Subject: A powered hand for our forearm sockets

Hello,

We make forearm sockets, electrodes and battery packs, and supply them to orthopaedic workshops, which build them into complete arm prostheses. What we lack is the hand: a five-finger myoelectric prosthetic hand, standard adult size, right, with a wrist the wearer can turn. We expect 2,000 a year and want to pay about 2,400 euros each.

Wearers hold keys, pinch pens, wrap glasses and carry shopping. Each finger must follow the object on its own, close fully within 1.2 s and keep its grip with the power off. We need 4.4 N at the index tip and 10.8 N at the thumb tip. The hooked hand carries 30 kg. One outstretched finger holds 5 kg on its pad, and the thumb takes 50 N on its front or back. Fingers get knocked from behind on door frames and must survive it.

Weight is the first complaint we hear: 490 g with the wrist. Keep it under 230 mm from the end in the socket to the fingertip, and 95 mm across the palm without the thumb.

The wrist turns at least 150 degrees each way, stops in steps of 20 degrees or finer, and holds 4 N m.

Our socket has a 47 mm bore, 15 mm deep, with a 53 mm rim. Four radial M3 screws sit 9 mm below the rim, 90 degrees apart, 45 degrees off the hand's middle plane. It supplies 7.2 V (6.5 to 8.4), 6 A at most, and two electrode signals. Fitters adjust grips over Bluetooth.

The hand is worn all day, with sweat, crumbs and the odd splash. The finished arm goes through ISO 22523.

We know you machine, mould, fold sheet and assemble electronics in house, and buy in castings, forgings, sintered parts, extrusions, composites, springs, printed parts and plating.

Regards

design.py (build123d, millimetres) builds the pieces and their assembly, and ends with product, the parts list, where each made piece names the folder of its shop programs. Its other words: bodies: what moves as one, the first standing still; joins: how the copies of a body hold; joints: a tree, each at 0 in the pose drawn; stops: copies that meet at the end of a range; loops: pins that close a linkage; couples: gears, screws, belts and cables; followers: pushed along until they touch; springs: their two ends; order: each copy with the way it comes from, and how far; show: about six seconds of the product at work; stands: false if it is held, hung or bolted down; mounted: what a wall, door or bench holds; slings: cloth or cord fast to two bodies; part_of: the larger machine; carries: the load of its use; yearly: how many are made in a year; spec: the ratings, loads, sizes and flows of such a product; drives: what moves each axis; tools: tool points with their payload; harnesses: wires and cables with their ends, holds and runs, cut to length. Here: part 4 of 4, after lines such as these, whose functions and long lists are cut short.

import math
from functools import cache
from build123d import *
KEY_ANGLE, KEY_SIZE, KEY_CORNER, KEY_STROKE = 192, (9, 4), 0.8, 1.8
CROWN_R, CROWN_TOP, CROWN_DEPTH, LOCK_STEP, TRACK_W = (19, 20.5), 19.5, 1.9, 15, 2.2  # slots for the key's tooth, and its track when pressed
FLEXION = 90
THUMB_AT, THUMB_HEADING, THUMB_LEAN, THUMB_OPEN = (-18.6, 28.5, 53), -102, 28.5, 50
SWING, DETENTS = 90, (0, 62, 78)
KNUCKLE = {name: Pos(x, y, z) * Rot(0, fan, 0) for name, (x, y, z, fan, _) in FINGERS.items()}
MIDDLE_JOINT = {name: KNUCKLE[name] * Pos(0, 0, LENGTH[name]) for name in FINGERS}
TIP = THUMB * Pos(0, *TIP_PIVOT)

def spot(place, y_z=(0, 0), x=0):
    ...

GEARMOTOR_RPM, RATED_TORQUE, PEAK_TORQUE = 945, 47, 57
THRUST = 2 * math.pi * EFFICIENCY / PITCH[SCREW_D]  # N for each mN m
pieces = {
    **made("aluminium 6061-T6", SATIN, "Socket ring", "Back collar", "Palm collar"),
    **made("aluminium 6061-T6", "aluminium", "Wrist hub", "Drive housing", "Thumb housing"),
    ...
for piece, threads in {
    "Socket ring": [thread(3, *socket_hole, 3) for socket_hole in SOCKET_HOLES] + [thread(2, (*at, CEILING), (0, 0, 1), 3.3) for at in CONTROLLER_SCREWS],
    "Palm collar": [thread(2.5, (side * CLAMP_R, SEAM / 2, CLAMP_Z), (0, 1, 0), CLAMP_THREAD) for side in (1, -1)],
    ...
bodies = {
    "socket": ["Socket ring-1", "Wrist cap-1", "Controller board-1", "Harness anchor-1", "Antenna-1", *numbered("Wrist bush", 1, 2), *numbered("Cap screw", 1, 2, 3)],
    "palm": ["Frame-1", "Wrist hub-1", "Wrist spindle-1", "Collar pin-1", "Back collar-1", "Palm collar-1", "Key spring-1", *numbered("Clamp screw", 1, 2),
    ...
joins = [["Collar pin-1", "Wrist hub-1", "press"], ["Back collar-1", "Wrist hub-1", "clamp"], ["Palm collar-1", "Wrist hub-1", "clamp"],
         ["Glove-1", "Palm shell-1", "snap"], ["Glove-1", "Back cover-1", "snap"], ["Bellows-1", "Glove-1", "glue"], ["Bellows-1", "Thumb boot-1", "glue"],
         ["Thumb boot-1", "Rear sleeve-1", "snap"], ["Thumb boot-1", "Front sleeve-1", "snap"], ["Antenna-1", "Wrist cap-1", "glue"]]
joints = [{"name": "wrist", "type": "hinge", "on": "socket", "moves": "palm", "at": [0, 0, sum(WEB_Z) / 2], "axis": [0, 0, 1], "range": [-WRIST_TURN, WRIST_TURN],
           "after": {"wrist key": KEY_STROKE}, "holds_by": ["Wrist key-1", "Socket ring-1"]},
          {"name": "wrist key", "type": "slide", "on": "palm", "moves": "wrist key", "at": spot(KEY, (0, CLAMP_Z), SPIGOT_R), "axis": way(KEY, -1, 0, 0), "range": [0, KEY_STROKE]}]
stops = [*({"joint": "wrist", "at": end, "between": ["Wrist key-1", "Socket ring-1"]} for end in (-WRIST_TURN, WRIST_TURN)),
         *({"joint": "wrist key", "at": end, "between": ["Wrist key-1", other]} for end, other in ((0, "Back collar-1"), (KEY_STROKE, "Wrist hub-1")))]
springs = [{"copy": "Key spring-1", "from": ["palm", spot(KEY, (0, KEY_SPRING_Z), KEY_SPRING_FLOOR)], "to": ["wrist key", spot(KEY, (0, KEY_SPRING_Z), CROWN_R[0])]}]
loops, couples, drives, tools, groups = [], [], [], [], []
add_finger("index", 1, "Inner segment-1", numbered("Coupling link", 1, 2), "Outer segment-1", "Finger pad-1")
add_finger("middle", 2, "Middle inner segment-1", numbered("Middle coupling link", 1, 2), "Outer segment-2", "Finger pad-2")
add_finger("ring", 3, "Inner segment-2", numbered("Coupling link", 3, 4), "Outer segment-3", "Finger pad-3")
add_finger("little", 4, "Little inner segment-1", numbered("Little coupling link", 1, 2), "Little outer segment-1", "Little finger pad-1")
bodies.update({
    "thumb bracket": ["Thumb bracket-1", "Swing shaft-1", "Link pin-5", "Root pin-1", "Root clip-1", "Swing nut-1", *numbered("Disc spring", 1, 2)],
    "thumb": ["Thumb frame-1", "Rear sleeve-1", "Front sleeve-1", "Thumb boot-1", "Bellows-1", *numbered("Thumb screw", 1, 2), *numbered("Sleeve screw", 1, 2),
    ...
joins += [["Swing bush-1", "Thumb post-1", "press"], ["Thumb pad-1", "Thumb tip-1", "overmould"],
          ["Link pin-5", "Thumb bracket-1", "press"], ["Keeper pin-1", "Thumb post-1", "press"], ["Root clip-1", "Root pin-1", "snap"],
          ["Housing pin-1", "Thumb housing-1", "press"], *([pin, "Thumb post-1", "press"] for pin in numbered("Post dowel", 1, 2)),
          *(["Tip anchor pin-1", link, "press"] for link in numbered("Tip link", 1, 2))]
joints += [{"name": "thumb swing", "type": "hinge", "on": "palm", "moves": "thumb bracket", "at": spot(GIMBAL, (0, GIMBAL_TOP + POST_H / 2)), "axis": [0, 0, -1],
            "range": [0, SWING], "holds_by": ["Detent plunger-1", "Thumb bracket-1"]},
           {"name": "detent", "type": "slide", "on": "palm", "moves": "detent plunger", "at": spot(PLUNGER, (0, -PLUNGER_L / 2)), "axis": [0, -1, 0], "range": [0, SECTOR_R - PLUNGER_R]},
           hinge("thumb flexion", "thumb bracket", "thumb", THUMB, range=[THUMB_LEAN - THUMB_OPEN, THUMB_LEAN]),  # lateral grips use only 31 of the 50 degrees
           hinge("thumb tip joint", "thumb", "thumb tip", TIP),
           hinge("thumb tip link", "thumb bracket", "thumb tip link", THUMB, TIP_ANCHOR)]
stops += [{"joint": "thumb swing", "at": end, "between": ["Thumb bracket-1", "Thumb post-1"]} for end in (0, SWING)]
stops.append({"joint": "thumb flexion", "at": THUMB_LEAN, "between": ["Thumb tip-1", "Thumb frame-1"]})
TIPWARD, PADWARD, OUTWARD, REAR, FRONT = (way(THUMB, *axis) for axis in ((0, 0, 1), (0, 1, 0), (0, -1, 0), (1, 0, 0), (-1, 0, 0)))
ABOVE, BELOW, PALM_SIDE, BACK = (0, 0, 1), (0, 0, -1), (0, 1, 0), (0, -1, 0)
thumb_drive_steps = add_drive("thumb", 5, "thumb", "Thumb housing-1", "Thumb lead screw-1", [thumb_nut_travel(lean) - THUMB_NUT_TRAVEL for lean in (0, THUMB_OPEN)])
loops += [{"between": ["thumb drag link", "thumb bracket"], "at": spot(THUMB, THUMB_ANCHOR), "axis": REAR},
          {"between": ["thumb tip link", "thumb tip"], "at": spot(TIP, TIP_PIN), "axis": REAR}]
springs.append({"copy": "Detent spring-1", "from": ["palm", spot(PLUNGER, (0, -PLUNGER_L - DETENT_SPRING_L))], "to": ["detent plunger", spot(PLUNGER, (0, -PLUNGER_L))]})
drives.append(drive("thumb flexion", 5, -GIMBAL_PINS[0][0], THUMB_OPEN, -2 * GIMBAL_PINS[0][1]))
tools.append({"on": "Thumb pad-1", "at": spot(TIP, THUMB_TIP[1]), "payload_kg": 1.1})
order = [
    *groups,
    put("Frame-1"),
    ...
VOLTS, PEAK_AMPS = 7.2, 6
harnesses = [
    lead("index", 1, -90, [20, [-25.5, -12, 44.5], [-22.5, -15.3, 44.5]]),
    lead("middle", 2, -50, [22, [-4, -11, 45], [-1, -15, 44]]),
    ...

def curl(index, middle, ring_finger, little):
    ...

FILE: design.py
product = {
    "name": "Five-finger myoelectric prosthetic hand",
    "yearly": 2000,
    "pieces": pieces, "bodies": bodies, "joins": joins, "joints": joints, "stops": stops, "loops": loops, "couples": couples, "springs": springs,
    "followers": [{"joint": "detent", "between": ["Detent plunger-1", "Thumb bracket-1"], "toward": -1}],
    "slings": [["Bellows-1", "palm", "thumb"]],  # a thin skin that is fast to both and folds between them
    "drives": drives, "tools": tools, "harnesses": harnesses, "order": order,
    "stands": False, "mounted": ["Socket ring-1"], "part_of": "arm prosthesis",
    "show": [{"move": {**curl(68, 78, 84, 88), "thumb flexion": 10}, "seconds": 1.1},  # key grip
             {"move": {**curl(0, 0, 0, 0), "thumb flexion": 0, "wrist key": KEY_STROKE}, "seconds": 1.0},
             {"move": {"wrist": -8 * LOCK_STEP, "thumb swing": DETENTS[-1], "thumb flexion": -15}, "seconds": 1.3},
             {"move": {**curl(40, 42, 85, 88), "thumb flexion": 12, "wrist key": 0}, "seconds": 1.1},  # tripod pinch
             {"move": {**curl(0, 0, 0, 0), "thumb flexion": 0, "wrist key": KEY_STROKE}, "seconds": 1.0},
             {"move": {"wrist": 0, "thumb swing": 0}, "seconds": 1.1},
             {"move": {"wrist key": 0}, "seconds": 0.2}],
    # 30 kg on the hanging arm: its pull through knuckles, frame and wrist. Its moment on each hooked finger's drive stands under the loads.
    "carries": [{"on": ["Inner segment-1", "Middle inner segment-1", "Inner segment-2", "Little inner segment-1"], "newtons": 300, "way": ABOVE}],
    "spec": {"size": [None, None, 207], "grams": 490, "volts": VOLTS, "watts": round(VOLTS * PEAK_AMPS),
             "work": [{"drive": f"{name} nut", "by": "motor", "out": out, "travel": degrees, "newtons": torque, "rated": round(RATED_TORQUE * THRUST)}
                      for name, out, degrees, torque in (("index", "index knuckle", FLEXION, 550), ("thumb", "thumb flexion", THUMB_OPEN, 1200))],
             "loads": [{"on": "Outer segment-1", "newtons": 50, "way": BACK, "at": spot(MIDDLE_JOINT["index"], (0, 24))},  # 5 kg on the middle of an outstretched pad
                       {"on": "Middle inner segment-1", "newtons": 75, "way": BACK, "at": spot(KNUCKLE["middle"], (7, 20))},  # a quarter of the 30 kg, across the segment
                       {"on": "Thumb tip-1", "newtons": 50, "way": PADWARD, "at": spot(TIP, (-1.6, 14))},  # leaning on the thumb's back
                       {"on": "Thumb tip-1", "newtons": 50, "way": OUTWARD, "at": spot(TIP, (1.6, 14))},  # and on its pad
                       {"on": "Thumb tip-1", "newtons": 23, "way": REAR, "at": spot(TIP, (4, 14))},  # on its side, as much as swings it out of a detent
                       {"joint": "wrist", "newton_metres": 4}]},  # 4 kg held 100 mm off the arm's axis
}
